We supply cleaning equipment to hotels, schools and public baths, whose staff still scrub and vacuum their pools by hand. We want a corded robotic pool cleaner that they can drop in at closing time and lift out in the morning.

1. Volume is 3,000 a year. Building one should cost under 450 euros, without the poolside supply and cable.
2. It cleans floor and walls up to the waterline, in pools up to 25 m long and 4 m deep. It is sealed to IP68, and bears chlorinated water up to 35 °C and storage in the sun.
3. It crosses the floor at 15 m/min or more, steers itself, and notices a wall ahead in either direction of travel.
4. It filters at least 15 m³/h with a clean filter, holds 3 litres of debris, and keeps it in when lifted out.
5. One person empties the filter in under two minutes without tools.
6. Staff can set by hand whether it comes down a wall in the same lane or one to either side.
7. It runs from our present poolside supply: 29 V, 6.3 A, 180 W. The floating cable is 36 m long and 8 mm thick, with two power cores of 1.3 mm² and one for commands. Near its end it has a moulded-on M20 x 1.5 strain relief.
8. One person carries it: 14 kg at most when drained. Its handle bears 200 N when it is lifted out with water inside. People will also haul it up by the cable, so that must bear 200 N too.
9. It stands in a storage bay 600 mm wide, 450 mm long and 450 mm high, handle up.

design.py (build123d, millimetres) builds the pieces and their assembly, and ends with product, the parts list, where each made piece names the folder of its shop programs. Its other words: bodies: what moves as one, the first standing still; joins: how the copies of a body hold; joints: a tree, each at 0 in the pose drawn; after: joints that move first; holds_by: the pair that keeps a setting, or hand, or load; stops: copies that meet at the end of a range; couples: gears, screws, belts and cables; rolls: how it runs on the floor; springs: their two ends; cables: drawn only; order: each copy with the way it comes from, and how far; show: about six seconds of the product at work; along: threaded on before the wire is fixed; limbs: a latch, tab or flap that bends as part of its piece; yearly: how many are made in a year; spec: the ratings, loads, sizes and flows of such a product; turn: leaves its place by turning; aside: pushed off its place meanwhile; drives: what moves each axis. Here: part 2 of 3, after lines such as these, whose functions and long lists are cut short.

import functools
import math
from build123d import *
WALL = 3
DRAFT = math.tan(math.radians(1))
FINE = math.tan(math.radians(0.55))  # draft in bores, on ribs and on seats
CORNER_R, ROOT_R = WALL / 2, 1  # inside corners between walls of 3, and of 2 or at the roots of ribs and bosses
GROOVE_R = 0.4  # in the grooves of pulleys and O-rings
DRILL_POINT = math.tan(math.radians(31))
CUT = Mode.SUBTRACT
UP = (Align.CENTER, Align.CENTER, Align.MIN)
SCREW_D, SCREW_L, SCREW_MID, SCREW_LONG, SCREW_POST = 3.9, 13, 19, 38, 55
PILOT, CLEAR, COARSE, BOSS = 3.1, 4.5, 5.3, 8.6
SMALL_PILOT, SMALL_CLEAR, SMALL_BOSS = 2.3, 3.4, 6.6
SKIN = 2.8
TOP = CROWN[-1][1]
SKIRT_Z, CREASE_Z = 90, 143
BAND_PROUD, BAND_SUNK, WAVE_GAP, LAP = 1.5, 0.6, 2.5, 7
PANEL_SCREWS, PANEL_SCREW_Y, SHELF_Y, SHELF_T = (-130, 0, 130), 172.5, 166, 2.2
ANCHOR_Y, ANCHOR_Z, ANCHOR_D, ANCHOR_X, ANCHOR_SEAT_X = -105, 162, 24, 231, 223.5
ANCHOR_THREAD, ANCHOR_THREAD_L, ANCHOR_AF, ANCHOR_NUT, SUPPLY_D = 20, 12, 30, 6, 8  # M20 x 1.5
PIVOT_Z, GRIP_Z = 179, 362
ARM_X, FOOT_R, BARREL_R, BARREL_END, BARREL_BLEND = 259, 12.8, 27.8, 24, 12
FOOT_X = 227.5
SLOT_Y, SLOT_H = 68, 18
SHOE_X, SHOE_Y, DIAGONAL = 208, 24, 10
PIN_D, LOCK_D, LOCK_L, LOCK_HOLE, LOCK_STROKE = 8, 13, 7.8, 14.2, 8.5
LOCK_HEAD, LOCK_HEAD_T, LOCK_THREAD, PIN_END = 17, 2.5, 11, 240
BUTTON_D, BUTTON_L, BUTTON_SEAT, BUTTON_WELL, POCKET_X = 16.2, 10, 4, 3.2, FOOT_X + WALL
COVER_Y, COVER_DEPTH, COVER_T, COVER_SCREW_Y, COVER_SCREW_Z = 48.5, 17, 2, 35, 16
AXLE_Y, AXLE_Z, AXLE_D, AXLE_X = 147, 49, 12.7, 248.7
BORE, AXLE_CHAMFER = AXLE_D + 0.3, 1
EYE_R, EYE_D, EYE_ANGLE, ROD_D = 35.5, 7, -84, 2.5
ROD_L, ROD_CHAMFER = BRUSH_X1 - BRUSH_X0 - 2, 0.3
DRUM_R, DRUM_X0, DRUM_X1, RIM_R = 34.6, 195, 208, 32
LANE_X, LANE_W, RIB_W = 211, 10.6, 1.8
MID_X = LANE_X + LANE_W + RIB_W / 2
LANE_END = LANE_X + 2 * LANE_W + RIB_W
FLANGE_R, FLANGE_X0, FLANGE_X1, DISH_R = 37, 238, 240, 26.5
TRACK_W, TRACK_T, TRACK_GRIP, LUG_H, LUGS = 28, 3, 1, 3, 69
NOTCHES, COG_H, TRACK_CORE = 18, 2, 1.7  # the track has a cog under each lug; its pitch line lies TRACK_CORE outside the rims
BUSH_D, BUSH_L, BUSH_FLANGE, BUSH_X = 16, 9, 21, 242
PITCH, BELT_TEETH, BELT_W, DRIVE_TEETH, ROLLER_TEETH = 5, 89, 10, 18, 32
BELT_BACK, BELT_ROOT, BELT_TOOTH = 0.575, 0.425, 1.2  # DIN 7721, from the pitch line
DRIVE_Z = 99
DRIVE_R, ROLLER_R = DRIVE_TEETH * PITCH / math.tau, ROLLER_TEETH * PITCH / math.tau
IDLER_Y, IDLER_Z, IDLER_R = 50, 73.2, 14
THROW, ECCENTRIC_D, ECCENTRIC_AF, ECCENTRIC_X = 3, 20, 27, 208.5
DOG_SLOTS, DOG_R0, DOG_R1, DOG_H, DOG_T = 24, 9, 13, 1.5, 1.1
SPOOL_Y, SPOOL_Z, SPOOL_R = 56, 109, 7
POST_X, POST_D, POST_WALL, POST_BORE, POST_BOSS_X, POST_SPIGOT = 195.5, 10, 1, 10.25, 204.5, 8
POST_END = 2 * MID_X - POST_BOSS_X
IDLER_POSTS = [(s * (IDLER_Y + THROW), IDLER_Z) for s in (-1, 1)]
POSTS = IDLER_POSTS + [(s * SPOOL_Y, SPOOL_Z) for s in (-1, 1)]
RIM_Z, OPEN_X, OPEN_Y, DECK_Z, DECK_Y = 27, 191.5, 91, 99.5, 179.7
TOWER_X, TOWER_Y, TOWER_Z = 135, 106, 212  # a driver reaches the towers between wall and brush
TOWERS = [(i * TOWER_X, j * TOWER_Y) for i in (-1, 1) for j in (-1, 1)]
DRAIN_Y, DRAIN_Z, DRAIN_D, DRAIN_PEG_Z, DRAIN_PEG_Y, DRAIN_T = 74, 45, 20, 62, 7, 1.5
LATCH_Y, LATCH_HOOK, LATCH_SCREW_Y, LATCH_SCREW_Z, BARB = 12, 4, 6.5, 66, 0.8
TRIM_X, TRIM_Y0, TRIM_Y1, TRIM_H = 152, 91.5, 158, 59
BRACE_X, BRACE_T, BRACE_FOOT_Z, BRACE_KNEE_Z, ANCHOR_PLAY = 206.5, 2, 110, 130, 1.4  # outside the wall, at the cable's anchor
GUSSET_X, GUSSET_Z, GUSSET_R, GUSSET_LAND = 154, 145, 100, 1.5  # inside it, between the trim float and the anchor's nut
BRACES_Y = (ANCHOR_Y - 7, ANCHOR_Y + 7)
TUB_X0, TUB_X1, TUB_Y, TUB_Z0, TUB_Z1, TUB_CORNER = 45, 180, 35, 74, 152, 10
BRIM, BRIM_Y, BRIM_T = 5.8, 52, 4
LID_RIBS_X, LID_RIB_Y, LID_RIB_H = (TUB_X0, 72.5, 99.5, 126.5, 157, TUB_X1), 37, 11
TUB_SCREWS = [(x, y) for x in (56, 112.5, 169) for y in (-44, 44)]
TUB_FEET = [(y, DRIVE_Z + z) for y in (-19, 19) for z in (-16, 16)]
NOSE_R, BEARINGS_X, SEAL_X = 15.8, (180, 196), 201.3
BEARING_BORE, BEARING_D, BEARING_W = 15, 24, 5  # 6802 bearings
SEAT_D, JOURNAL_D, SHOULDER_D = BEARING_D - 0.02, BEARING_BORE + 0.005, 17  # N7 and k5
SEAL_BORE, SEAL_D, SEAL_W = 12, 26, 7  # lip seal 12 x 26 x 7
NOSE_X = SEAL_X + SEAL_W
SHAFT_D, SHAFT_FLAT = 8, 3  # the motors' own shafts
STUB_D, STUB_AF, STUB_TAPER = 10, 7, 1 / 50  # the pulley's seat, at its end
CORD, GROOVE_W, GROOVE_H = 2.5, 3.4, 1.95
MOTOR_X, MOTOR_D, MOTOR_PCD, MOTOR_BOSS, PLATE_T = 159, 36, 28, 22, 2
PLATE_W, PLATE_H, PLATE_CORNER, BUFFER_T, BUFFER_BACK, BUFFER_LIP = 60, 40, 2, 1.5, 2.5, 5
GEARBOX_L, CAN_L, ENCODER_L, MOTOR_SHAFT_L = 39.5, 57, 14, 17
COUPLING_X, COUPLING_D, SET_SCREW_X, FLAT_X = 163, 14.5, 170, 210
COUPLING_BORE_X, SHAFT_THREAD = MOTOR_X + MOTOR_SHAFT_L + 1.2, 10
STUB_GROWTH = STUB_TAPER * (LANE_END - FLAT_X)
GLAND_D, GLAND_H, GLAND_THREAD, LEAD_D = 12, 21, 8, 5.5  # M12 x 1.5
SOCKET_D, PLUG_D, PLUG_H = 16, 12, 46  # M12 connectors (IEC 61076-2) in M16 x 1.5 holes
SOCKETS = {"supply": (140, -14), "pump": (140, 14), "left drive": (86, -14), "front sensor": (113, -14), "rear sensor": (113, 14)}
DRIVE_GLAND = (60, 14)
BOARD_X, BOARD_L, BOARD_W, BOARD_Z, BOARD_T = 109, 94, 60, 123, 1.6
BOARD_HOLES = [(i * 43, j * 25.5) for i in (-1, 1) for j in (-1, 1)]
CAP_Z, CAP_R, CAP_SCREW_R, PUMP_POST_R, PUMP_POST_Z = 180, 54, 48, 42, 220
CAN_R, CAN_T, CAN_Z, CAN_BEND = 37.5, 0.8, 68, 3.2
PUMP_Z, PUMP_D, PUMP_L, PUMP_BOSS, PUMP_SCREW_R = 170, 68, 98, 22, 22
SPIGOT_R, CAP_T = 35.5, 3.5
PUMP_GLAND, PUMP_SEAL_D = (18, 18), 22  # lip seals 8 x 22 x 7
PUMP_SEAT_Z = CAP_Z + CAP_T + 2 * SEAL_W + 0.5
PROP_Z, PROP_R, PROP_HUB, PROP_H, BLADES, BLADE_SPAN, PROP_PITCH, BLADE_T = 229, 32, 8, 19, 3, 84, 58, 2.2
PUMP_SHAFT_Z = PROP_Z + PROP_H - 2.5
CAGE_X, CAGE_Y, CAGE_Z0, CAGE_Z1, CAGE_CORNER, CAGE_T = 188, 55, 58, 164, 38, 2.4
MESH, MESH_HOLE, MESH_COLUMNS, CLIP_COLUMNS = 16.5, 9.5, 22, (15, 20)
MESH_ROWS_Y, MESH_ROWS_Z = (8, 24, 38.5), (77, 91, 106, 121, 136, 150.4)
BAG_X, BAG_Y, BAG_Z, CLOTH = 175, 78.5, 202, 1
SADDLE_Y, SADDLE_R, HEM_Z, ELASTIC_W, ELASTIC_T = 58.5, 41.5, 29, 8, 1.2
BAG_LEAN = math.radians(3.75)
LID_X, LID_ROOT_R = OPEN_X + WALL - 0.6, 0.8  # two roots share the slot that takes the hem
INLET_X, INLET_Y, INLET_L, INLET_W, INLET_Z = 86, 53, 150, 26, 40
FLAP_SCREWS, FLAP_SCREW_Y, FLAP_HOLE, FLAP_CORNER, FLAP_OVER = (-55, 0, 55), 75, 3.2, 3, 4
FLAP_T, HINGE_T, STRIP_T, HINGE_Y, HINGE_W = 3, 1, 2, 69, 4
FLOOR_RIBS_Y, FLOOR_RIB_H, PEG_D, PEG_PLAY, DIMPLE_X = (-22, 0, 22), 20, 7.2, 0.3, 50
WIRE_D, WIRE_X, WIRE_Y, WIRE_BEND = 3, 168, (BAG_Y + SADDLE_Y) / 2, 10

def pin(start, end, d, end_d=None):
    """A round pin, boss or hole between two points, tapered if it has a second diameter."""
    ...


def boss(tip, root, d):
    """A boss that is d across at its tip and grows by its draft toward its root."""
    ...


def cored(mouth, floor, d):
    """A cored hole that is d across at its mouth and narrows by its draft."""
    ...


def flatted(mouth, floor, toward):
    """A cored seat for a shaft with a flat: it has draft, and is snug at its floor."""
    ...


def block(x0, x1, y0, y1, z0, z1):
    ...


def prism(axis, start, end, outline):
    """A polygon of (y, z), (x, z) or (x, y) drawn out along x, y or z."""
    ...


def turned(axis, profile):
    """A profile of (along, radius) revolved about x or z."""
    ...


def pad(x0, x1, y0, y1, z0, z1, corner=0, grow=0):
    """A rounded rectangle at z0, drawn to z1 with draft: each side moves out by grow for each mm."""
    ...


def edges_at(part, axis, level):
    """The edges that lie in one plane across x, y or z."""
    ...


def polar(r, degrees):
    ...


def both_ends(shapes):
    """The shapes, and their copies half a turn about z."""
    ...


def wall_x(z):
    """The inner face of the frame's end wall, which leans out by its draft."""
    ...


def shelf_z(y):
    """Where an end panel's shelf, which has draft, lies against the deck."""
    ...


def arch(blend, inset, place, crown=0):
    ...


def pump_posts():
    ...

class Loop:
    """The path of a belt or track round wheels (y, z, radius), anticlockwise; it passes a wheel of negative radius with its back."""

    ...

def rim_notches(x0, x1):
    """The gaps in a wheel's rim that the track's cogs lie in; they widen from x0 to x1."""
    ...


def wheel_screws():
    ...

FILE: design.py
def make_wheel_flange():
    """The track's outer seat and guide."""
    with BuildPart() as flange:
        add(turned("x", [(LANE_END, BORE / 2 + 0.3), (LANE_END, RIM_R), (FLANGE_X0, RIM_R + 0.05), (FLANGE_X0, FLANGE_R), (FLANGE_X1 - 0.8, FLANGE_R), (FLANGE_X1, FLANGE_R - 0.8), (FLANGE_X1, DISH_R),
                         (LANE_END + 2.5, DISH_R - 0.2), (LANE_END + 2.5, 9.6), (FLANGE_X1, 9.5), (FLANGE_X1, BORE / 2 + 0.4)]))
        add(rim_notches(FLANGE_X0, LANE_END - 1), mode=CUT)
        add(turned("x", [(LANE_END + 1, 18.4), (LANE_END - 2, 18.5), (LANE_END - 2, 20), (LANE_END - 1.5, 20.4), (LANE_END + 1, 20.4)]) - [pin((LANE_END - 3, y, z), (LANE_END, y, z), 10.5) for y, z in wheel_screws()])  # pilot in the pulley
        add([pin((LANE_END - 1, y, z), (FLANGE_X1, y, z), CLEAR) for y, z in wheel_screws()], mode=CUT)
    return flange.part


def make_brush_rod():
    with BuildPart() as rod:
        Cylinder(ROD_D / 2, ROD_L, align=UP)
        chamfer(rod.edges().filter_by(GeomType.CIRCLE), ROD_CHAMFER)
    return rod.part


def make_axle():
    with BuildPart() as axle:
        Cylinder(AXLE_D / 2, 2 * AXLE_X)
        chamfer(axle.edges().filter_by(GeomType.CIRCLE), AXLE_CHAMFER)
    return axle.part


def make_bush():
    """A blind flanged bush for the axles; the flange's back lies on x = 0."""
    bore, seat = BORE / 2, BUSH_D / 2 + 0.04
    with BuildPart() as bush:
        add(turned("x", [(-1.5, bore + 0.6), (-1.5, BUSH_FLANGE / 2), (0, BUSH_FLANGE / 2), (0, seat + 0.05), (BUSH_L - 0.7, seat - 0.05), (BUSH_L, seat - 0.6), (BUSH_L, 2), (BUSH_L - 1.5, 2), (BUSH_L - 1.5, bore), (-0.9, bore + 0.08)]))
    return bush.part


BELT = Loop([(AXLE_Y, AXLE_Z, ROLLER_R), (0, DRIVE_Z, DRIVE_R), (IDLER_Y, IDLER_Z, -IDLER_R - BELT_BACK)])
BELT_STEP = BELT.length / BELT_TEETH
BELT_START = -BELT.headings[-1] * ROLLER_R  # a tooth lies at the bottom of the roller's pulley
DRIVE_PHASE = math.degrees(BELT.headings[0] + (BELT_START - BELT.wraps[0] * ROLLER_R - BELT.runs[0]) % BELT_STEP / DRIVE_R) - 90


def make_belt():
    """A T5 belt as it runs to the rear roller."""
    tooth = ((-1.325, -BELT_ROOT), (-0.888, -BELT_ROOT - BELT_TOOTH), (0.888, -BELT_ROOT - BELT_TOOTH), (1.325, -BELT_ROOT))
    inside = Wire.make_polygon([(-BELT_W / 2, *BELT.point(BELT_START + k * BELT_STEP + s, out)) for k in range(BELT_TEETH) for s, out in tooth])
    with BuildPart() as belt:
        extrude(Face(BELT.wire(-BELT_W / 2, BELT_BACK), [inside]), BELT_W, dir=(1, 0, 0))
    return belt.part


def lanes(teeth, phases, rib_r, room):
    """Two lanes of T5 teeth, drafted away from the rib between them and hollow out to room; their tips have the standard size in the middle."""
    tip, half, wide = teeth * PITCH / math.tau - BELT_ROOT + 0.055, RIB_W / 2, LANE_W + RIB_W / 2
    side = [(half, 0), (half, room - 0.06), (wide, room + 0.12), (wide, tip - 0.11), (half, tip - 0.01), (half, rib_r)]
    ends = [Wire.make_polygon([(x, r - less, s * (w + less)) for r, w, s in ((tip - 1.6, 0.95, -1), (tip + 0.9, 1.95, -1), (tip + 0.9, 1.95, 1), (tip - 1.6, 0.95, 1))]) for x, less in ((half + 0.1, 0.01), (wide + 1, 0.12))]
    with BuildPart() as groove:
        add(Solid.make_loft(ends, ruled=True))
        fillet(groove.edges().filter_by(lambda e: e.center().X < wide and e.center().Y < tip), GROOVE_R)
    with BuildPart() as rim:
        add(turned("x", side + [(-x, r) for x, r in side[::-1]]))
        fillet([e for s in (-1, 1) for e in edges_at(rim, "x", s * half) if room < e.radius < tip], GROOVE_R + 0.1)
        add([g.rotate(Axis.X, phase + 360 * k / teeth) for g, phase in zip((groove.part, groove.part.mirror(Plane.YZ)), phases) for k in range(teeth)], mode=CUT)
    return rim.part.translate((MID_X, 0, 0))


def web_corners(pulley, room):
    """Where a pulley's web meets its hub, bosses and lanes."""
    return [e for s in (-1, 1) for e in edges_at(pulley, "x", MID_X + s * RIB_W / 2) if math.hypot((e @ 0.5).Y, (e @ 0.5).Z) < room]


def make_roller_pulley():
    """Two lanes for the belt and a notched rib for the track; its hub runs on the axle."""
    hub, room = BORE / 2, 20.4
    with BuildPart() as pulley:
        add(lanes(ROLLER_TEETH, (-90, -90), RIM_R, room))
        add(rim_notches(MID_X - RIB_W, MID_X + RIB_W), mode=CUT)
        add([pin((x, 0, 0), (MID_X, 0, 0), 17.9, 18.4) for x in (LANE_X - 2.5, LANE_END)])
        add([pin((x, y, z), (MID_X, y, z), BOSS - 0.8, BOSS - 0.4) for y, z in wheel_screws() for x in (LANE_X, LANE_END)])
        fillet(web_corners(pulley, room), ROOT_R)
        add([pin((MID_X, y, z), (x, y, z), CLEAR - 0.2, CLEAR + 0.2) for y, z in wheel_screws() for x in (LANE_X - 1, LANE_END + 1)], mode=CUT)
        add(turned("x", [(LANE_X - 2.5, 0), (LANE_X - 2.5, hub + 0.6), (LANE_X - 2, hub + 0.22), (MID_X, hub), (LANE_END - 0.5, hub + 0.19), (LANE_END, hub + 0.6), (LANE_END, 0)]), mode=CUT)
    return pulley.part


def stub_flats():
    """What the two flats take off the output shaft's tapered end."""
    return [prism("y", -STUB_D, STUB_D, [(FLAT_X, s * (STUB_AF + STUB_GROWTH) / 2), (LANE_END, s * STUB_AF / 2), (LANE_END, s * STUB_D), (FLAT_X, s * STUB_D)]) for s in (-1, 1)]


def make_drive_pulley():
    """Its screw draws it onto the output shaft's taper and two flats, without play. Its rib is low enough for the inner belt to pass."""
    start, end, hub, room = FLAT_X + 0.5, LANE_END + 2.5, STUB_D / 2 + 2.4, 10
    with BuildPart() as pulley:
        add(lanes(DRIVE_TEETH, (DRIVE_PHASE, 180 - DRIVE_PHASE), DRIVE_R + BELT_BACK, room))
        add(turned("x", [(start, 0), (start, hub), (MID_X, hub + 0.15), (end, hub), (end, 0)]))
        fillet(web_corners(pulley, room), ROOT_R)
        add(pin((FLAT_X, 0, 0), (LANE_END, 0, 0), STUB_D + STUB_GROWTH, STUB_D) - stub_flats(), mode=CUT)
        chamfer(pulley.faces().sort_by(Axis.X)[0].inner_wires()[0].edges(), 0.5)
        add(pin((LANE_END, 0, 0), (end, 0, 0), CLEAR), mode=CUT)
    return pulley.part


def make_roller_post():
    """A tube that is pressed into the frame and locates the side plate: a roller runs on it, and the plate's screw goes through it."""
    with BuildPart() as post:
        with BuildSketch(Plane.YZ.offset(POST_X)):
            Circle(POST_D / 2)
            Circle(POST_D / 2 - POST_WALL, mode=CUT)
        extrude(amount=POST_END - POST_X)
    return post.part


def dog(degrees, inner, tip, play=0):
    """A radial tooth on the frame's wall that ends at x = tip; with play, the slot that it locks."""
    t, root = DOG_T / 2 + play, OPEN_X + WALL
    more = DRAFT * (tip - root)
    return prism("y", inner - play, DOG_R1 + 40 * play, [(tip, -t), (tip, t), (root, t + more), (root, -t - more)]).rotate(Axis.X, degrees)


def make_belt_eccentric():
    """Carries a tension roller off its post's axis, toward -y, and so takes up 2.9 of belt or gives 1.4.

    With the side plate backed off by 2, a spanner turns it from below to about 50 N in the belt; its slots then lock on three teeth of the frame.
    """
    end, tip_d = POST_END - 0.3, ECCENTRIC_D - 2 * FINE * (POST_END - ECCENTRIC_X)
    webs = [prism("y", -ECCENTRIC_D, -POST_D / 4, [(ECCENTRIC_X, -1), (end + 1, -0.65), (end + 1, 0.65), (ECCENTRIC_X, 1)]).rotate(Axis.X, a) for a in (-50, 50)]
    with BuildPart() as eccentric:
        with BuildSketch(Plane.YZ.offset(ECCENTRIC_X)):
            RegularPolygon(ECCENTRIC_AF / 2, 6, major_radius=False)
        extrude(amount=POST_BOSS_X - ECCENTRIC_X, taper=1)
        add(boss((end, -THROW, 0), (ECCENTRIC_X, -THROW, 0), tip_d))
        add(cored((end, -THROW, 0), (ECCENTRIC_X, -THROW, 0), tip_d - 3.6) - webs, mode=CUT)
        add(cored((end, 0, 0), (POST_BOSS_X, 0, 0), POST_D + 0.75), mode=CUT)
        add([dog(360 * k / DOG_SLOTS, DOG_R0, POST_BOSS_X + DOG_H + 0.2, 0.08) for k in range(DOG_SLOTS)], mode=CUT)
    return eccentric.part


def make_tension_roller():
    """A slightly crowned sleeve that presses on the back of one belt; its bore follows the eccentric's draft."""
    x0, x1, bore = ECCENTRIC_X + 0.2 - MID_X, POST_END - 0.3 - MID_X, ECCENTRIC_D / 2 + 0.13
    with BuildPart() as roller:
        add(turned("x", [(x0, bore + 0.5), (x0, IDLER_R - 0.7), (x0 + 1, IDLER_R - 0.13), (0, IDLER_R), (x1, IDLER_R - 0.18), (x1, bore - FINE * (x1 - x0)), (x0 + 0.5, bore)]))
    return roller.part


def make_guide_spool():
    half, seat, bore = MID_X - POST_BOSS_X - 0.3, TRACK_W / 2 + 0.3, POST_BORE / 2
    side = [(0, bore), (half, bore + 0.15), (half, SPOOL_R + COG_H + 2), (seat + 0.3, SPOOL_R + COG_H + 2), (seat, SPOOL_R)]
    with BuildPart() as spool:
        add(turned("x", side + [(-x, r) for x, r in side[:0:-1]]))
    return spool.part


# ---------------------------------------------------------------- handle lock


LOCK_X, PIN_RETREAT = wall_x(PIVOT_Z - LOCK_HEAD / 2), COVER_DEPTH - LOCK_HEAD_T - 0.5
LOCK_Y = round((LOCK_X + WALL / 2) * math.tan(math.radians(DIAGONAL)), 1)  # the outer notches: front on one side and rear on the other set the diagonal
SLOT_END = LOCK_Y + LOCK_HOLE / 2
SLIDE = round(SLOT_END - PIN_D / 2, 1)
SLEW = round(math.degrees(math.atan2(SLOT_END, LOCK_X + WALL) - math.asin(PIN_D / 2 / math.hypot(SLOT_END, LOCK_X + WALL))) - 0.05, 1)
LOCK_PROFILE = [(LOCK_X, LOCK_D / 2), (LOCK_X + LOCK_L - 0.9, LOCK_D / 2), (LOCK_X + LOCK_L, LOCK_D / 2 - 0.9), (LOCK_X + LOCK_L, PIN_D / 2), (PIN_END - 0.6, PIN_D / 2), (PIN_END, PIN_D / 2 - 0.6)]


def make_slider():
    """A shoe on the handle's pivot that takes the lift to the side plate's slot, and runs in it straight or slanted."""
    nose, end = LOCK_X + LOCK_L + 0.3, FOOT_X - 0.3
    floor = end - 2.5

    def stadium(x, inset):
        with BuildSketch(Plane.YZ.offset(x)) as outline:
            SlotOverall(2 * (SHOE_Y - inset), SLOT_H - 0.1 - 2 * inset)
        return outline.sketch.wire()

    hub = boss((nose, 0, 0), (end - 1, 0, 0), PIN_D + 3.4)
    webs = [prism("z", -8, 8, [(SHOE_X - 2, y - t), (end - 1, y - t - 0.2), (end - 1, y + t + 0.2), (SHOE_X - 2, y + t)]) for y, t in ((-13, 0.7), (0, 2.5), (13, 0.7))]
    with BuildPart() as pockets:
        add(Solid.make_loft([stadium(SHOE_X - 1, 1.9), stadium(floor, 2.1)], ruled=True))
        add([*webs, hub], mode=CUT)
        fillet(pockets.edges().filter_by_position(Axis.X, SHOE_X, end), ROOT_R - 0.2)
    with BuildPart() as slider:
        add([Solid.make_loft([stadium(SHOE_X, 0), stadium(end, 0.2)], ruled=True), hub])
        add(pockets.part, mode=CUT)
        add(cored((nose, 0, 0), (end, 0, 0), PIN_D + 0.75), mode=CUT)
    return slider.part


def make_lock_pin():
    """The handle's pivot. Its collar rests in one of three notches of the frame; pressed in, only the shank lies in the slot."""
    tapped = PIN_END - LOCK_THREAD
    with BuildPart() as lock:
        add(turned("x", [(LOCK_X, 0), *LOCK_PROFILE, (PIN_END, 2), (tapped, 2), (tapped, 1.65), (tapped - 3, 1.65), (tapped - 4, 0)]))
        with BuildSketch(Plane.YZ.offset(LOCK_X)):
            RegularPolygon(LOCK_HEAD / 2, 6, major_radius=False)  # the cover keeps it from turning with the button's screw
        extrude(amount=-LOCK_HEAD_T)
    return lock.part


def make_lock_button():
    """Its stem is screwed to the pin's end. With the buttons off, the pins go back into their covers, clear of the arms, and the handle lifts off."""
    start, r, well, stem = ARM_X - BUTTON_L, BUTTON_D / 2, ARM_X - BUTTON_WELL, PIN_D / 2
    with BuildPart() as button:
        add(turned("x", [(ARM_X, 4.4), (ARM_X, r - 0.9), (ARM_X - 0.8, r - 0.1), (start, r), (start, stem + 1.9), (start + BUTTON_SEAT, stem + 1.85), (start + BUTTON_SEAT, stem), (PIN_END + 0.5, stem - 0.13), (PIN_END, stem - 0.6),
                         (PIN_END, CLEAR / 2 + 0.05), (well, CLEAR / 2 - 0.1), (well, 4.35)]))
    return button.part


def cover_screws():
    return [(s * COVER_SCREW_Y, PIVOT_Z + COVER_SCREW_Z) for s in (-1, 1)]


def make_lock_cover():
    """A channel over the pin's head that keeps the pump from drawing unfiltered water through the slot; z points out, y up."""
    high, t = LOCK_HEAD / 2 + 0.5, COVER_T
    with BuildPart() as channel:
        add(pad(-COVER_Y, COVER_Y, -high, high, 0, -COVER_DEPTH, ROOT_R + 0.5, -FINE))
        fillet(edges_at(channel, "z", -COVER_DEPTH), ROOT_R)
    with BuildPart() as cover:
        add(pad(-COVER_Y - t, COVER_Y + t, -high - t, high + t, 0, -COVER_DEPTH - t, ROOT_R + 0.7 + t, -DRAFT))
        fillet(edges_at(cover, "z", -COVER_DEPTH - t), ROOT_R + t)
        add([pad(y - 5, y + 5, high - 2, COVER_SCREW_Z + 5, 0, -2.5, 2) for y, _ in cover_screws()])
        fillet(cover.edges(Select.NEW).filter_by(Axis.X).filter_by_position(Axis.Z, -3, -2), ROOT_R)
        add(channel.part, mode=CUT)
        add([pin((y, COVER_SCREW_Z, 1), (y, COVER_SCREW_Z, -3), SMALL_CLEAR) for y, _ in cover_screws()], mode=CUT)
    return cover.part


SPRING_D, SPRING_WIRE, SPRING_COILS, SPRING_FREE, SPRING_L = 14, 1, 5, 28, ARM_X - BUTTON_L - POCKET_X


def make_lock_spring():
    with BuildPart() as spring:
        with BuildSketch():
            Circle(SPRING_D / 2)
            Circle(SPRING_D / 2 - SPRING_WIRE, mode=CUT)
        extrude(amount=SPRING_L)
    return spring.part


# ---------------------------------------------------------------- frame


def between_walls(out):
    """All between the frame's two end walls, and so much of their thickness."""
    return prism("y", -250, 250, [(s * (wall_x(z) + out), z) for s, z in ((1, -20), (1, 300), (-1, 300), (-1, -20))])


def open_y(z):
    return OPEN_Y + FINE * (z - RIM_Z)


def latch_screws():
    return [(s * LATCH_SCREW_Y, LATCH_SCREW_Z) for s in (-1, 1)]


def end_wall_holes():
    """The holes through the right end wall."""
    x0, x1 = OPEN_X - 1, POST_BOSS_X + 3
    with BuildPart() as keyhole:
        with BuildSketch(Plane.YZ.offset(x0)):
            with Locations((0, PIVOT_Z)):
                Rectangle(2 * LOCK_Y, PIN_D + 1.4)
                with GridLocations(LOCK_Y, 1, 3, 1):
                    Circle(LOCK_HOLE / 2)
        extrude(amount=x1 - x0)
    rounds = [(0, DRIVE_Z, 2 * NOSE_R + 0.5), *((y, z, CLEAR) for y, z in TUB_FEET), *((y, z, SMALL_CLEAR) for y, z in latch_screws())]
    rounds += [(s * DRAIN_Y, DRAIN_Z, DRAIN_D) for s in (-1, 1)] + [(s * DRAIN_Y + t * DRAIN_PEG_Y, DRAIN_PEG_Z, 3.2) for s in (-1, 1) for t in (-1, 1)]
    return [keyhole.part, *(cored((x1, y, z), (x0, y, z), SMALL_PILOT + 0.15) for y, z in cover_screws()), *(pin((x0, y, z), (x1, y, z), d) for y, z, d in rounds), *(cored((x1, y, z), (x0, y, z), CLEAR + 0.1) for y, z in POSTS)]


def supply_hole():
    return pin((OPEN_X - 1, ANCHOR_Y, ANCHOR_Z), (POST_BOSS_X, ANCHOR_Y, ANCHOR_Z), ANCHOR_THREAD + 0.3)


def anchor_gussets():
    """Two hollow-edged gussets that take a pull on the cable from the right end wall into the deck."""
    z0, x1, t, more = DECK_Z + 1, wall_x(GUSSET_Z) + 1, BRACE_T / 2, FINE * (GUSSET_Z - DECK_Z)
    toe, tip = (GUSSET_X, DECK_Z + WALL + GUSSET_LAND), (wall_x(GUSSET_Z) - GUSSET_LAND, GUSSET_Z)
    with BuildPart() as gusset:
        with BuildSketch(Plane.XZ):
            with BuildLine():
                Polyline(toe, (GUSSET_X, z0), (x1, z0), (x1, GUSSET_Z), tip)
                RadiusArc(tip, toe, GUSSET_R)
            make_face()
        extrude(amount=WALL, both=True)
        add(prism("x", TRIM_X, BRACE_X, [(-t - more, z0), (t + more, z0), (t, GUSSET_Z), (-t, GUSSET_Z)]), mode=Mode.INTERSECT)
    return [gusset.part.translate((0, y, 0)) for y in BRACES_Y]


def anchor_brace():
    """A socket that keys the anchor's hexagon, on two ribs that run down the outside of the wall behind the gussets."""
    root, r, t = wall_x(BRACE_FOOT_Z) + 1, (ANCHOR_AF + ANCHOR_PLAY) / 2, BRACE_T / 2
    more = DRAFT * (BRACE_X - root)

    def hexagon(x, apothem):
        with BuildSketch(Plane.YZ.offset(x)) as outline:
            with Locations((ANCHOR_Y, ANCHOR_Z)):
                RegularPolygon(apothem, 6, major_radius=False)
        return outline.sketch.wire()

    side = [(root, BRACE_FOOT_Z - WALL), (BRACE_X, BRACE_KNEE_Z), (BRACE_X, ANCHOR_Z), (root, ANCHOR_Z)]
    web = prism("y", -WALL, WALL, side) & prism("z", 0, TOP, [(root, -t - more), (BRACE_X, -t), (BRACE_X, t), (root, t + more)])
    with BuildPart() as brace:
        add(Solid.make_loft([hexagon(root, r + BRACE_T + 2 * more), hexagon(BRACE_X, r + BRACE_T + more)], ruled=True))
        add([web.translate((0, y, 0)) for y in BRACES_Y])
        add(Solid.make_loft([hexagon(root, r), hexagon(BRACE_X, r + more)], ruled=True), mode=CUT)
    return brace.part


def post_seats():
    """The bores that the right side's posts are pressed into."""
    r = POST_D / 2 - 0.04
    seat = turned("x", [(POST_X, 0), (POST_X, r), (POST_BOSS_X - 0.6, r), (POST_BOSS_X, r + 0.6), (POST_BOSS_X, 0)])
    return [seat.translate((0, y, z)) for y, z in POSTS]


def eccentric_teeth():
    """Three teeth at each of the right side's lower posts, which its eccentrics lock on."""
    teeth = [dog(30 + 120 * k, inner, tip) for k in range(3) for inner, tip in ((POST_D / 2 + 2, POST_BOSS_X), (DOG_R0, POST_BOSS_X + DOG_H))]
    return [tooth.translate((0, y, z)) for y, z in IDLER_POSTS for tooth in teeth]


def tower_room(x, y):
    return pin((x, y, DECK_Z - 1), (x, y, TOWER_Z - WALL), 13.6, 11.4)

def make_frame():
    """A tub with the filter opening as its floor: two decks over the brushes, and two end walls that carry the drives.

    The panels' shelves shut the decks' edges, and ribs of dome and panels lap the end walls, so that the pump draws its water through the bag without a gasket.
    """
    top = DECK_Z + WALL
    plan = prism("z", 0, TOP, [(s * x, s * y) for s in (1, -1) for x, y in ((200, DECK_Y - 1.4), (150, DECK_Y), (-150, DECK_Y), (-200, DECK_Y - 1.4))])  # clear of the shelves' roots
    with BuildPart() as deck:
        with BuildSketch(Plane.YZ) as section:
            Polygon((OPEN_Y, RIM_Z), (OPEN_Y + WALL, RIM_Z), (open_y(DECK_Z) + WALL, DECK_Z), (SHELF_Y, DECK_Z), (200, shelf_z(200)), (200, top), (open_y(top), top), align=None)
            fillet(section.vertices().group_by(Axis.Y)[-1].sort_by(Axis.X)[0], WALL + 1)
        extrude(amount=200, both=True)
    half = [(OPEN_Y + WALL, RIM_Z), (open_y(DECK_Z) + WALL, DECK_Z), (SHELF_Y, DECK_Z), (200, shelf_z(200)), (200, TOP)]
    outline = half + [(-y, z) for y, z in half[::-1]]
    upper, lower = (Solid.extrude(Face(arch(1, inset, lambda z: 185, crown)), (15, 0, 0)) for inset, crown in ((SKIN + BAND_SUNK + 0.3, -0.5), (SKIN - BAND_PROUD + 0.4, 0)))
    end = (upper + (lower & block(180, 205, -200, 200, 0, CREASE_Z - 5.5)) + block(185, 200, -100, 100, 0, DECK_Z)) & prism("x", 180, 205, outline)
    end -= between_walls(0)
    ribs = [Solid.make_loft([Wire.make_polygon([(x - t, open_y(z) + 2, z), (x + t, open_y(z) + 2, z), (x + t, open_y(z) + WALL + 2, z), (x - t, open_y(z) + WALL + 2, z)]) for z, t in ((RIM_Z, 0.6), (DECK_Z + 1, 1.35))], ruled=True) for x in (-140, -100, 100, 140)]
    with BuildPart() as frame:
        add(both_ends([deck.part, end]))
        add(between_walls(WALL), mode=Mode.INTERSECT)
        inside = frame.edges().filter_by(lambda e: abs(abs(e.center().X) - wall_x(e.center().Z)) < 0.05 and RIM_Z + 1 < e.center().Z < top + 0.1 and OPEN_Y < abs(e.center().Y) < SHELF_Y)
        fillet(inside, CORNER_R)
        add(plan, mode=Mode.INTERSECT)
        fillet(edges_at(frame, "z", DECK_Z).filter_by(Axis.X).filter_by(lambda e: abs(e.center().Y) < TOWER_Y), CORNER_R)
        add(both_ends(ribs))
        fillet(frame.edges(Select.NEW).filter_by(lambda e: e.length > 10), ROOT_R - 0.3)
        add(both_ends([boss((POST_BOSS_X, y, z), (OPEN_X + 2, y, z), POST_D + 5.5) for y, z in POSTS]))
        fillet(frame.edges(Select.NEW), CORNER_R)
        add(both_ends([boss((wall_x(z) + 8.5, y, z), (wall_x(z) + 1, y, z), SMALL_BOSS) for y, z in cover_screws()]))
        fillet(frame.edges(Select.NEW), ROOT_R)
        add([boss((x, y, TOWER_Z + 1.5), (x, y, DECK_Z + 1), 16.6) for x, y in TOWERS])
        add(both_ends([boss((x, PANEL_SCREW_Y, DECK_Z + SCREW_L + 1.5), (x, PANEL_SCREW_Y, DECK_Z + 1), BOSS) for x in PANEL_SCREWS]))
        fillet(edges_at(frame, "z", top).filter_by(GeomType.CIRCLE), ROOT_R - 0.1)
        add([*anchor_gussets(), anchor_brace()])
        fillet(frame.edges(Select.NEW), ROOT_R - 0.3)
        add(both_ends(eccentric_teeth()))
        add(both_ends(post_seats()), mode=CUT)
        add([tower_room(x, y) for x, y in TOWERS], mode=CUT)
        add([hole for x, y in TOWERS for hole in (pin((x, y, TOWER_Z), (x, y, TOWER_Z + 2), BOSS + 1.4), pin((x, y, TOWER_Z - 4), (x, y, TOWER_Z + 1), COARSE))], mode=CUT)
        add(both_ends([cored((x, PANEL_SCREW_Y, DECK_Z - 1), (x, PANEL_SCREW_Y, DECK_Z + SCREW_L - 0.5), PILOT + 0.1) for x in PANEL_SCREWS]), mode=CUT)
        add([*both_ends(end_wall_holes()), supply_hole()], mode=CUT)
    return frame.part


def make_lid_latch():
    """Hangs outside the end wall and hooks under the lid, in tension; a thumb on its ramp lets the lid go. Its screws' play sets it."""
    under, top, low = RIM_Z - WALL, LATCH_SCREW_Z + 8, RIM_Z - WALL - 2.2 * LATCH_HOOK
    x0, x1, tip = wall_x(under) + WALL, wall_x(top) + WALL, LID_X - LATCH_HOOK
    with BuildPart() as latch:
        with BuildSketch(Plane.XZ):
            Polygon((x1, top), (x0, under), (tip, under), (tip, under - 1), (tip + 1, under - 2.6), (x0, under - 2.7), (x0, low), (x0 + WALL, low), (x1 + WALL, top), align=None)
        extrude(amount=LATCH_Y, both=True)
        add([prism("y", y - 1.2, y + 1.2, [(tip + 1, under - 2.6), (x0, low), (x0 + 1, low), (x0 + 1, under - 2)]) for y in (3 - LATCH_Y, 0, LATCH_Y - 3)])
        add([boss((x1 + 8, y, z), (x1 + 1, y, z), SMALL_BOSS) for y, z in latch_screws()])
        add([cored((x1 + 9, y, z), (x1 - 1, y, z), SMALL_PILOT + 0.15) for y, z in latch_screws()], mode=CUT)
    return latch.part


def make_drain_flap():
    """Hangs outside the end wall on two pull-through pegs; z points out, y up from the pegs."""
    with BuildPart() as flap:
        with BuildSketch():
            with Locations((0, -12.5)):
                RectangleRounded(28, 35, 6)
        extrude(amount=DRAIN_T)
        with Locations((-DRAIN_PEG_Y, 0), (DRAIN_PEG_Y, 0)):
            add(turned("z", [(1, 0), (1, 1.5), (-WALL, 1.5), (-WALL, 2.3), (-WALL - 0.5, 2.3), (-WALL - 2.5, 1.2), (-WALL - 8, 1), (-WALL - 8, 0)]))
    return flap.part


def make_trim_float():
    """Closed-cell foam, pushed down over two of the frame's towers: it leaves about 3 N of weight in water, so that the robot climbs."""
    z0, z1 = DECK_Z + WALL, DECK_Z + WALL + TRIM_H
    with BuildPart() as foam:
        add(pad(-TRIM_X, TRIM_X, TRIM_Y0, TRIM_Y1, z0, z1, 8, -1.5 * DRAFT))
        fillet(foam.faces().sort_by(Axis.Z)[-1].edges(), 3)
        add([cored((x, TOWER_Y, z0), (x, TOWER_Y, z1 + 1), 17.7) for x in (-TOWER_X, TOWER_X)], mode=CUT)
        chamfer([e for rim in foam.faces().sort_by(Axis.Z)[0].inner_wires() for e in rim.edges()], CORNER_R)
    return foam.part


# ---------------------------------------------------------------- drive units


def tub_shape(inset, z0, z1):
    """The housing's drafted outline between two heights, so far inside its skin."""
    more = FINE * (z0 - TUB_Z0) - inset
    return pad(TUB_X0 - more, TUB_X1 + more, -TUB_Y - more, TUB_Y + more, z0, z1, TUB_CORNER + more, FINE)


def groove_line(out, z):
    """The O-ring's path round the housing's mouth, moved out by out."""
    more = 1.3 + out
    wire = Wire.make_polygon([(TUB_X0 - more, -TUB_Y - more, z), (TUB_X1 + more, -TUB_Y - more, z), (TUB_X1 + more, TUB_Y + more, z), (TUB_X0 - more, TUB_Y + more, z)])
    return wire.fillet_2d(TUB_CORNER + more, wire.vertices())


def nose_bore(stock):
    """The seats of bearings and seal, each with its shoulder; with stock, as they leave the mould."""
    way, inner, start = BEARING_D / 2 - 1.3, TUB_X1 - 5, BEARINGS_X[0]
    draft = FINE if stock else 0
    seat, seal = SEAT_D / 2 - stock, SEAL_D / 2 - stock
    end = seat + draft * (SEAL_X - start)
    profile = [(inner, 0), (inner, way - 0.05), (start - DRILL_POINT * (seat - way), way), (start, seat), (SEAL_X - DRILL_POINT * (seal - end), end), (SEAL_X, seal),
               (NOSE_X - 0.5, seal + draft * SEAL_W), (NOSE_X, SEAL_D / 2 + 0.4), (NOSE_X + 1, SEAL_D / 2 + 0.4), (NOSE_X + 1, 0)]
    return turned("x", profile).translate((0, 0, DRIVE_Z))


def make_drive_housing(stock=0):
    floor, brim = TUB_Z0 + WALL, TUB_Z1 - BRIM_T
    with BuildPart() as room:
        add(tub_shape(WALL, floor, TUB_Z1 + 1))
        fillet(room.faces().sort_by(Axis.Z)[0].edges(), 1.5)
    # slots for the motor plate's buffers, and a cradle for the motor
    ribs = [pad(x, x + 2.2, s * 30.5 - 4, s * 30.5 + 4, floor - 1, DRIVE_Z + 16, grow=-FINE) for x in (MOTOR_X - BUFFER_T - 2.1, MOTOR_X + PLATE_T + BUFFER_T - 0.1) for s in (-1, 1)]
    ribs.append(pad(84, 86.2, -33.5, 33.5, floor - 1, DRIVE_Z - 6, grow=-FINE) - pin((80, 0, DRIVE_Z), (90, 0, DRIVE_Z), MOTOR_D + 0.4))
    with BuildPart() as housing:
        add(tub_shape(0, TUB_Z0, TUB_Z1))
        fillet(housing.faces().sort_by(Axis.Z)[0].edges(), 4)
        add(pad(TUB_X0 - BRIM, TUB_X1 + BRIM, -BRIM_Y, BRIM_Y, TUB_Z1, brim, 8, -DRAFT))
        add([boss((x, y, brim - 8), (x, y, brim + 1), BOSS) for x, y in TUB_SCREWS])
        add(boss((NOSE_X, 0, DRIVE_Z), (TUB_X1 - 1, 0, DRIVE_Z), 2 * NOSE_R - 0.1))
        fillet([*housing.edges(Select.NEW), *(e for rim in housing.faces().filter_by_position(Axis.Z, brim - 0.01, brim + 0.01)[0].inner_wires() for e in rim.edges())], CORNER_R)
        add([boss((OPEN_X + 2, y, z), (TUB_X1 - 1, y, z), BOSS) & between_walls(0) for y, z in TUB_FEET])
        fillet(housing.edges(Select.NEW), ROOT_R / 2)
        add(room.part, mode=CUT)
        add(ribs)
        add(nose_bore(stock), mode=CUT)
        add([cored((OPEN_X + 2, y, z), (TUB_X1 + 0.5, y, z), PILOT + 0.1) for y, z in TUB_FEET], mode=CUT)
        add([cored((x, y, TUB_Z1 + 1), (x, y, brim - 9), PILOT + 0.1) for x, y in TUB_SCREWS], mode=CUT)
        z = TUB_Z1 - GROOVE_H
        extrude(Face(groove_line(GROOVE_W / 2, z), [groove_line(-GROOVE_W / 2, z)]), GROOVE_H, dir=(0, 0, 1), mode=CUT)
        fillet(edges_at(housing, "z", z), GROOVE_R)
    return housing.part


def make_housing_o_ring():
    path = groove_line(0, TUB_Z1 - GROOVE_H + CORD / 2)
    with BuildPart() as ring:
        with BuildSketch(Plane(path @ 0, z_dir=path % 0)):
            Circle(CORD / 2)
        sweep(path=path)
    return ring.part


def housing_lid(entries, size, hole, board=False):
    top = TUB_Z1 + WALL
    tip = CAGE_Y - CAGE_T + FINE * (top - CAGE_Z0 - CAGE_T) + BARB
    lug = [(BRIM_Y - 1, TUB_Z1), (BRIM_Y + 0.6, TUB_Z1), (tip, top - 1), (tip, top), (BRIM_Y - 1, top)]
    with BuildPart() as lid:
        add(pad(TUB_X0 - BRIM, TUB_X1 + BRIM, -BRIM_Y, BRIM_Y, TUB_Z1, top, 8))
        add(tub_shape(WALL + 0.25, TUB_Z1 - 3, TUB_Z1 + 1) - pad(TUB_X0 + 4.5, TUB_X1 - 4.5, 4.5 - TUB_Y, TUB_Y - 4.5, TUB_Z1 - 4, TUB_Z1 + 2, 5.5, -DRAFT))  # pilot in the housing's mouth
        # ribs that keep the O-ring squeezed between the screws
        add([pad(x - 1, x + 1, -LID_RIB_Y, LID_RIB_Y, top + LID_RIB_H, top - 1, grow=FINE) for x in LID_RIBS_X])
        add([pad(LID_RIBS_X[0] - 1, LID_RIBS_X[-1] + 1, y - 1, y + 1, top + LID_RIB_H, top - 1, grow=FINE) for y in (-LID_RIB_Y, LID_RIB_Y)])
        add([boss((x, y, top - GLAND_THREAD), (x, y, TUB_Z1 + 1), size + 6.2) for x, y in entries])
        add([pin((x, y, top - GLAND_THREAD - 1), (x, y, top + 1), hole) for x, y in entries], mode=CUT)
        add([pin((x, y, TUB_Z1 - 1), (x, y, top + 1), CLEAR) for x, y in TUB_SCREWS], mode=CUT)
        add([prism("x", x - 4, x + 4, [(s * y, z) for y, z in lug]) for x in [mesh_columns()[k] for k in CLIP_COLUMNS] for s in (-1, 1)])  # lugs for the cage
        if board:
            add([boss((BOARD_X + x, y, BOARD_Z + BOARD_T), (BOARD_X + x, y, TUB_Z1 + 1), SMALL_BOSS - 0.6) for x, y in BOARD_HOLES])
            add([cored((BOARD_X + x, y, BOARD_Z), (BOARD_X + x, y, TUB_Z1 - 4), SMALL_PILOT + 0.1) for x, y in BOARD_HOLES], mode=CUT)
    return lid.part


def make_controller_lid(hole=SOCKET_D):
    return housing_lid(SOCKETS.values(), SOCKET_D, hole, board=True)


def make_drive_lid(hole=GLAND_D):
    return housing_lid([DRIVE_GLAND], GLAND_D, hole)


def motor_screws():
    return [polar(MOTOR_PCD / 2, 45 + 90 * k) for k in range(4)]


def make_motor_plate():
    """A torque arm: the motor hangs on the output shaft, and the plate's two edges lie in rubber in the housing's slots."""
    with BuildPart() as plate:
        with BuildSketch():
            RectangleRounded(PLATE_W, PLATE_H, PLATE_CORNER)
            Circle(MOTOR_BOSS / 2 + 0.1, mode=CUT)
            with PolarLocations(0, 2, 45, 180):
                SlotCenterToCenter(MOTOR_PCD, SMALL_CLEAR, mode=CUT)
        extrude(amount=PLATE_T)
    return plate.part


SHAFT_OUTSIDE = [(LANE_END, STUB_D / 2 - 0.6), (LANE_END - 0.6, STUB_D / 2), (FLAT_X, (STUB_D + STUB_GROWTH) / 2), (NOSE_X, SEAL_BORE / 2), (BEARINGS_X[1] + BEARING_W, SEAL_BORE / 2),
                 (BEARINGS_X[1] + BEARING_W, BEARING_BORE / 2 - 0.4), (BEARINGS_X[1] + BEARING_W - 0.4, JOURNAL_D / 2), (BEARINGS_X[1], JOURNAL_D / 2), (BEARINGS_X[1], SHOULDER_D / 2)]
SHAFT_INSIDE = [(COUPLING_X, COUPLING_D / 2 - 0.4), (COUPLING_X + 0.4, COUPLING_D / 2), (BEARINGS_X[0] - 0.6, COUPLING_D / 2), (BEARINGS_X[0], JOURNAL_D / 2),
                (BEARINGS_X[0] + BEARING_W, JOURNAL_D / 2), (BEARINGS_X[0] + BEARING_W, SHOULDER_D / 2)]


def make_output_shaft():
    """Its two bearings are pressed on from the ends, on the bench. It is bored for the motor's shaft, with a set screw on that flat.

    The pulley's end, with two flats and an M4 thread, is thinner than the seal's lip, and a cone leads the lip up onto its track.
    """
    r, bore, tapped = SHAFT_D / 2, COUPLING_BORE_X, LANE_END - SHAFT_THREAD
    with BuildPart() as shaft:
        add(turned("x", [(COUPLING_X, r + 0.4), *SHAFT_INSIDE, *SHAFT_OUTSIDE[::-1],
                         (LANE_END, 2), (tapped, 2), (tapped, 1.65), (tapped - 3, 1.65), (tapped - 3.6, 0), (bore + 1.4, 0), (bore, r + 0.01), (COUPLING_X + 0.4, r + 0.01)]))
        add(stub_flats(), mode=CUT)
        add(pin((SET_SCREW_X, 0, 0), (SET_SCREW_X, 0, COUPLING_D), 4), mode=CUT)
    return shaft.part


def make_gear_motor():
    """Planetary gearbox, motor and Hall encoder; the front face lies on z = 0, the plug points to +y."""
    r, end = MOTOR_D / 2, -GEARBOX_L - CAN_L
    with BuildPart() as motor:
        add(turned("z", [(2.5, SHAFT_D / 2 + 0.1), (2.5, MOTOR_BOSS / 2), (0, MOTOR_BOSS / 2), (0, r - 0.4), (-0.4, r), (0.4 - GEARBOX_L, r), (-GEARBOX_L, r - 0.5), (-GEARBOX_L - 0.4, r - 0.1), (end + 1, r - 0.1), (end, r - 1), (end, r - 2),
                         (end - ENCODER_L, r - 2), (end - ENCODER_L, 0), (-7, 0), (-7, SHAFT_D / 2 + 0.1)]))
        with Locations(motor_screws()):
            Cylinder(1.5, 14, mode=CUT)
        with Locations((0, r, end - ENCODER_L / 2)):
            Box(15, 8, 5)  # six-way keyed socket
        with Locations((0, r + 3, end - ENCODER_L / 2)):
            Box(13, 4, 3.6, mode=CUT)
    return motor.part


def make_gear_motor_shaft():
    with BuildPart() as shaft:
        add(pin((0, 0, -7), (0, 0, MOTOR_SHAFT_L), SHAFT_D))
        chamfer(shaft.edges().group_by(Axis.Z)[-1], 0.4)
        add(block(-5, 5, SHAFT_FLAT, 5, 5, MOTOR_SHAFT_L + 1), mode=CUT)
    return shaft.part


def make_controller():
    with BuildPart() as board:
        with BuildSketch():
            RectangleRounded(BOARD_L, BOARD_W, 2)
            with Locations(BOARD_HOLES):
                Circle(1.6, mode=CUT)
        extrude(amount=BOARD_T)
    return board.part


# ---------------------------------------------------------------- pump


def can_screws():
    return [polar(CAP_SCREW_R, 45 + 90 * k) for k in range(4)]


def make_pump_cap(hole=GLAND_D, stock=0):
    """Closes the can, carries the motor and two shaft seals with grease between them, and hangs from the dome on four posts; with stock, their seat is as it leaves the mould."""
    top, mouth, seal, way = CAP_Z + CAP_T, PUMP_SEAT_Z, PUMP_SEAL_D / 2, 8
    seat, draft = seal - stock, FINE * (mouth - top) if stock else 0
    with BuildPart() as cap:
        add(turned("z", [(mouth, seal + 0.4), (mouth, seal + 2.8), (top, seal + 3), (top, CAP_R), (CAP_Z, CAP_R), (CAP_Z, SPIGOT_R + 8), (CAP_Z + 0.8, SPIGOT_R + 8), (CAP_Z + 0.8, SPIGOT_R), (PUMP_Z + 1.6, SPIGOT_R - 0.1), (PUMP_Z + 1, SPIGOT_R - 0.7),
                         (PUMP_Z + 1, SPIGOT_R - 2.3), (CAP_Z, SPIGOT_R - 2.4), (CAP_Z, PUMP_BOSS / 2 + 2.5), (PUMP_Z, PUMP_BOSS / 2 + 2.4), (PUMP_Z, PUMP_BOSS / 2 + 0.1), (CAP_Z, PUMP_BOSS / 2), (CAP_Z, way),
                         (top - DRILL_POINT * (seat - way), way), (top, seat), (mouth - 0.5, seat + draft)]))
        add([boss((x, y, PUMP_POST_Z), (x, y, top - 1), BOSS) for x, y in pump_posts()])
        add([boss((x, y, CAP_Z + 13), (x, y, top - 1), BOSS) for x, y in can_screws()])
        add([boss((x, 0, PUMP_Z), (x, 0, CAP_Z + 1), 9.4) for x in (-PUMP_SCREW_R, PUMP_SCREW_R)])
        fillet([e for e in edges_at(cap, "z", top) if seal + 1 < math.hypot((e @ 0).X, (e @ 0).Y) < CAP_R - 1], ROOT_R + 0.3)
        add(boss((*PUMP_GLAND, top - GLAND_THREAD), (*PUMP_GLAND, CAP_Z + 0.8), 18.6))
        fillet([e for z in (CAP_Z, CAP_Z + 0.8) for e in edges_at(cap, "z", z) if way + 1 < math.hypot((e @ 0).X, (e @ 0).Y) < SPIGOT_R + 1], ROOT_R)
        add([cored((x, y, PUMP_POST_Z + 1), (x, y, top + 1), PILOT + 0.15) for x, y in pump_posts()], mode=CUT)
        add([cored((x, y, CAP_Z - 1), (x, y, CAP_Z + 14), PILOT + 0.1) for x, y in can_screws()], mode=CUT)
        add([cored((x, 0, PUMP_Z - 1), (x, 0, top + 1), CLEAR + 0.1) for x in (-PUMP_SCREW_R, PUMP_SCREW_R)], mode=CUT)
        add(pin((*PUMP_GLAND, top - GLAND_THREAD - 1), (*PUMP_GLAND, top + 1), hole), mode=CUT)
    return cap.part


def can_form(out, reach):
    """All that the can holds and all above its flange, with its skin moved out by out."""
    with BuildPart() as form:
        with BuildSketch(Plane.XZ) as section:
            Polygon((0, CAN_Z + CAN_T - out), (CAN_R + out, CAN_Z + CAN_T - out), (CAN_R + out, CAP_Z - out), (reach, CAP_Z - out), (reach, CAP_Z + 15), (0, CAP_Z + 15), align=None)
            corners = section.vertices().filter_by(lambda v: abs(v.X - CAN_R - out) < 0.01).sort_by(Axis.Y)
            fillet(corners[0], CAN_BEND + CAN_T + out)
            fillet(section.vertices().sort_by_distance((CAN_R + out, CAP_Z - out, 0))[0], CAN_BEND + CAN_T - out)
        revolve(axis=Axis.Z)
    return form.part


def make_pump_can():
    with BuildPart() as can:
        add(can_form(CAN_T, CAP_R))
        add(can_form(0, CAP_R + 1), mode=CUT)
        add([pin((x, y, CAP_Z - 2), (x, y, CAP_Z + 1), CLEAR) for x, y in can_screws()], mode=CUT)
    return can.part


def make_can_seal():
    """A 6 degree wedge for the can's bore, and a web for its flange; the web is 1 thick"""
    wedge = 4.4 * math.tan(math.radians(6))
    with BuildPart() as seal:
        add(turned("z", [(CAP_Z + 0.8, SPIGOT_R), (CAP_Z + 0.8, SPIGOT_R + 7), (CAP_Z - 0.2, SPIGOT_R + 7), (CAP_Z - 0.2, CAN_R + 3), (CAP_Z - 1.6, CAN_R + 0.9), (CAP_Z - 4, CAN_R + 0.45), (CAP_Z - 8.4, CAN_R + 0.45 - wedge), (CAP_Z - 8.4, SPIGOT_R - 0.1)]))
        fillet(edges_at(seal, "z", CAP_Z + 0.8).sort_by(SortBy.RADIUS)[0], ROOT_R)
    return seal.part


def make_pump_motor():
    """A brushed motor; its front face lies on z = 0."""
    r = PUMP_D / 2
    with BuildPart() as motor:
        add(turned("z", [(2.5, SHAFT_D / 2 + 0.1), (2.5, PUMP_BOSS / 2 - 0.05), (0, PUMP_BOSS / 2 - 0.05), (0, r - 1), (-1, r), (-8, r), (-8.5, r - 0.5), (-9, r), (13 - PUMP_L, r), (12.5 - PUMP_L, r - 0.5), (12 - PUMP_L, r), (2 - PUMP_L, r), (-PUMP_L, r - 2),
                         (-PUMP_L, 0), (-12, 0), (-12, SHAFT_D / 2 + 0.1)]))
        with Locations((-PUMP_SCREW_R, 0), (PUMP_SCREW_R, 0)):
            Cylinder(2, 18, mode=CUT)
        with Locations(PUMP_GLAND):
            Cylinder(4, 1.5, align=UP)  # outlet of its two leads
    return motor.part


def make_pump_motor_shaft():
    end = PUMP_SHAFT_Z - PUMP_Z
    with BuildPart() as shaft:
        add(turned("z", [(-12, 0), (-12, SHAFT_D / 2), (end - 1.2, SHAFT_D / 2), (end, SHAFT_D / 2 - 0.5), (end, 2), (end - 11, 2), (end - 11, 0)]))
        add(block(-5, 5, SHAFT_FLAT, 5, PROP_Z - PUMP_Z - 0.5, end + 1), mode=CUT)
    return shaft.part


def blade(inner, outer, below, above, past=0):
    """A strip of the propeller's screw surface, so far below and above it; turning anticlockwise it throws the water up."""
    wires = []
    for k in range(7):
        angle = (BLADE_SPAN + 2 * past) * (k / 6 - 0.5)
        z = PROP_H / 2 - PROP_PITCH * angle / 360
        wires.append(Wire.make_polygon([(*polar(r, angle), z + h) for r, h in ((inner, -below), (outer, -below), (outer, above), (inner, above))]))
    return Solid.make_loft(wires)


def make_propeller():
    with BuildPart() as propeller:
        add(cored((0, 0, 0), (0, 0, PROP_H), 2 * PROP_HUB))
        add([blade(PROP_HUB - 1.5, PROP_R, BLADE_T / 2, BLADE_T / 2).rotate(Axis.Z, 360 * k / BLADES) for k in range(BLADES)])
        add(flatted((0, 0, -1), (0, 0, PROP_H - 2.5), (0, 1, 0)), mode=CUT)
        add([pin((0, 0, 0), (0, 0, 0.6), SHAFT_D + 1.2, SHAFT_D), pin((0, 0, 0), (0, 0, PROP_H + 1), CLEAR)], mode=CUT)
    return propeller.part


# ---------------------------------------------------------------- cage, bag and lid


def trough(inset, x0, x1, top=CAGE_Z1):
    """The cage's U, so far inside its skin: its round blends into the drafted sides."""
    y, z, r = CAGE_Y - inset, CAGE_Z0 + inset, CAGE_CORNER - inset
    side = [(y + FINE * (h - z), h) for h in (z + r, top)]
    corner = [(y - r + u * (1 + FINE), z + r + v) for u, v in (polar(r, -90 + 7.5 * k) for k in range(13))]
    with BuildPart() as u:
        with BuildSketch(Plane.YZ.offset(x0)):
            with BuildLine():
                Line((0, z), corner[0])
                Spline(corner, tangents=((1, 0), (FINE, 1)))
                Polyline(*side, (0, top))
                mirror(about=Plane.YZ)
            make_face()
        extrude(amount=x1 - x0, dir=(1, 0, 0))
    return u.part


def mesh_columns():
    return [MESH * (k - (MESH_COLUMNS - 1) / 2) for k in range(MESH_COLUMNS)]


def cage_side_holes():
    """The windows in the cage's +y side."""
    holes, h = [], MESH_HOLE / 2
    for z in MESH_ROWS_Z:
        start = BRIM_Y - 2 if z > CAGE_Z0 + CAGE_CORNER else 36
        holes += [block(x - h, x + h, start, CAGE_Y + 5, z - h, z + h) for x in mesh_columns()]
    return holes


def make_motor_cage():
    """Keeps the bag off the drives and the pump. Its top windows snap over the lugs of the two lids."""
    h = MESH_HOLE / 2
    floor = [block(x - h, x + h, s * y - w, s * y + w, CAGE_Z0 - 1, CAGE_Z0 + 14) for x in mesh_columns() for y, w in zip(MESH_ROWS_Y, (h, h, h - 1.5)) for s in (-1, 1)]
    saddles = [pad(x - 1, x + 1, -18, 18, CAGE_Z0 + 1, TUB_Z0, grow=-FINE) for x in (4 * MESH, 10 * MESH)]
    with BuildPart() as cage:
        add([trough(0, -CAGE_X, CAGE_X), *both_ends([trough(-1.2, CAGE_X - 6, CAGE_X)])])
        add(trough(CAGE_T, -CAGE_X - 1, CAGE_X + 1, CAGE_Z1 + 1), mode=CUT)
        add(floor + both_ends(cage_side_holes()), mode=CUT)
        add(both_ends(saddles))
    return cage.part


def inlet(out, z0, z1):
    return pad(INLET_X - INLET_L / 2 - out, INLET_X + INLET_L / 2 + out, INLET_Y - INLET_W / 2 - out, INLET_Y + INLET_W / 2 + out, z0, z1, 2 + out, -FINE)


def hem_y(z):
    """The inside of the bag's long sides, which lean in from the hem to the wires."""
    return WIRE_Y + HUMP / math.cos(BAG_LEAN) + math.tan(BAG_LEAN) * (BAG_Z - CLOTH - HUMP - z)


def hem(out, z0, z1, corner=0, draft=0):
    """The bag's mouth between two heights, moved out by out."""
    wires = []
    for z in (z0, z1):
        x, y = BAG_X + out - draft * (z - HEM_Z), hem_y(z) + out
        wire = Wire.make_polygon([(-x, -y, z), (x, -y, z), (x, y, z), (-x, y, z)])
        wires.append(wire.fillet_2d(corner, wire.vertices()) if corner else wire)
    return Solid.make_loft(wires, ruled=True)


def make_bottom_lid():
    """Lies against the frame's rim, with two inlets and sockets for the bag's wires.

    The hem is stretched over its lip, which wedges it by 0.3 against the frame's long walls, and at the ends against two bars.
    """
    under, inner, bar = RIM_Z - WALL, hem_y(INLET_Z) - 1.8, BAG_X + CLOTH + ELASTIC_T - 0.4
    pegs = [(OPEN_X - PEG_D / 2 - PEG_PLAY, s * (OPEN_Y - PEG_D / 2 - PEG_PLAY)) for s in (-1, 1)]
    peg = turned("z", [(RIM_Z - 1, 0), (RIM_Z - 1, PEG_D / 2 + 0.08), (RIM_Z + 7, PEG_D / 2), (RIM_Z + 16, 2.5), (RIM_Z + 16, 0)])
    with BuildPart() as lid:
        add(pad(-LID_X, LID_X, -OPEN_Y - WALL, OPEN_Y + WALL, under, RIM_Z, 4))
        add(hem(0, RIM_Z - 1, INLET_Z, 3, FINE) - pad(2.2 - BAG_X, BAG_X - 2.2, -inner, inner, RIM_Z - 2, INLET_Z + 1, 1.2, FINE))
        add(both_ends([prism("y", -inner, inner, [(bar, RIM_Z), (bar + 0.4, RIM_Z + 8), (bar + 1.2, RIM_Z + 10), (bar + 2.2, RIM_Z + 10), (bar + 2.3, RIM_Z)])]))
        add(both_ends([inlet(2.3, RIM_Z - 1, INLET_Z), inlet(3, under + 1, under - 2.5)]))
        add([pad(4 - BAG_X, BAG_X - 4, y - 1, y + 1, RIM_Z - 1, RIM_Z + FLOOR_RIB_H, grow=-FINE) for y in FLOOR_RIBS_Y])
        add(pad(-1, 1, -1 - inner, inner + 1, RIM_Z - 1, RIM_Z + 8, grow=-FINE))
        fillet(lid.edges(Select.NEW).filter_by(lambda e: RIM_Z + 3 < e.center().Z < RIM_Z + 5), ROOT_R + 0.2)
        add(both_ends([boss((INLET_X + x, FLAP_SCREW_Y, INLET_Z), (INLET_X + x, FLAP_SCREW_Y, RIM_Z - 1), SMALL_BOSS + 1.2) for x in FLAP_SCREWS]))
        fillet([e for z in (under, RIM_Z) for e in edges_at(lid, "z", z) if abs(e.center().X) < bar + WALL and abs(e.center().Y) < OPEN_Y], LID_ROOT_R)
        add(both_ends([boss((x, WIRE_Y, INLET_Z), (x, WIRE_Y, RIM_Z - 1), 7) for x in (-WIRE_X, WIRE_X)]))
        add(both_ends([peg.translate((x, y, 0)) for x, y in pegs]))  # they lead it into the frame's corners
        add(pin((0, 0, under), (0, 0, under - 0.6), 14, 13))
        holes = [cored((INLET_X + x, FLAP_SCREW_Y, INLET_Z + 1), (INLET_X + x, FLAP_SCREW_Y, RIM_Z), SMALL_PILOT + 0.1) for x in FLAP_SCREWS]
        holes += [cored((x, WIRE_Y, INLET_Z), (x, WIRE_Y, WIRE_FOOT), WIRE_D + 0.35) + pin((x, WIRE_Y, INLET_Z), (x, WIRE_Y, INLET_Z - 1), WIRE_D + 1.2, WIRE_D) for x in (-WIRE_X, WIRE_X)]
        holes += [cored((x, y, RIM_Z + 17), (x, y, RIM_Z), 3.4) for x, y in pegs]
        holes.append(pad(-3.5, 3.5, OPEN_Y - 0.5, OPEN_Y + 5, RIM_Z + 0.1, RIM_Z - 0.7))  # room for the frame's gate marks
        holes.append(pin((DIMPLE_X, 0, under), (DIMPLE_X, 0, under + 1), 6, 5))
        add(both_ends([*holes, inlet(0, under - 4, INLET_Z + 1)]), mode=CUT)
    return lid.part


FLAP_L, FLAP_Y0, FLAP_Y1 = INLET_L + 2 * FLAP_OVER, INLET_Y - INLET_W / 2 - FLAP_OVER, FLAP_SCREW_Y + 4.5


def make_inlet_flap():
    """A plate that spans an inlet under the water in a lifted robot, on a thin hinge that the flow bends; its origin is at its middle screw."""
    free, back, near, far = (y - FLAP_SCREW_Y for y in (FLAP_Y0, FLAP_Y1, HINGE_Y - HINGE_W / 2, HINGE_Y + HINGE_W / 2))
    with BuildPart() as flap:
        with BuildSketch():
            with Locations((0, (free + back) / 2)):
                RectangleRounded(FLAP_L, back - free, FLAP_CORNER)
            with Locations([(x, 0) for x in FLAP_SCREWS]):
                Circle(FLAP_HOLE / 2, mode=CUT)
        extrude(amount=FLAP_T)
        add(prism("x", -FLAP_L, FLAP_L, [(near - 0.6, FLAP_T), (near, HINGE_T), (far, HINGE_T), (far + 0.3, STRIP_T), (back, STRIP_T), (back, FLAP_T)]), mode=CUT)
    return flap.part
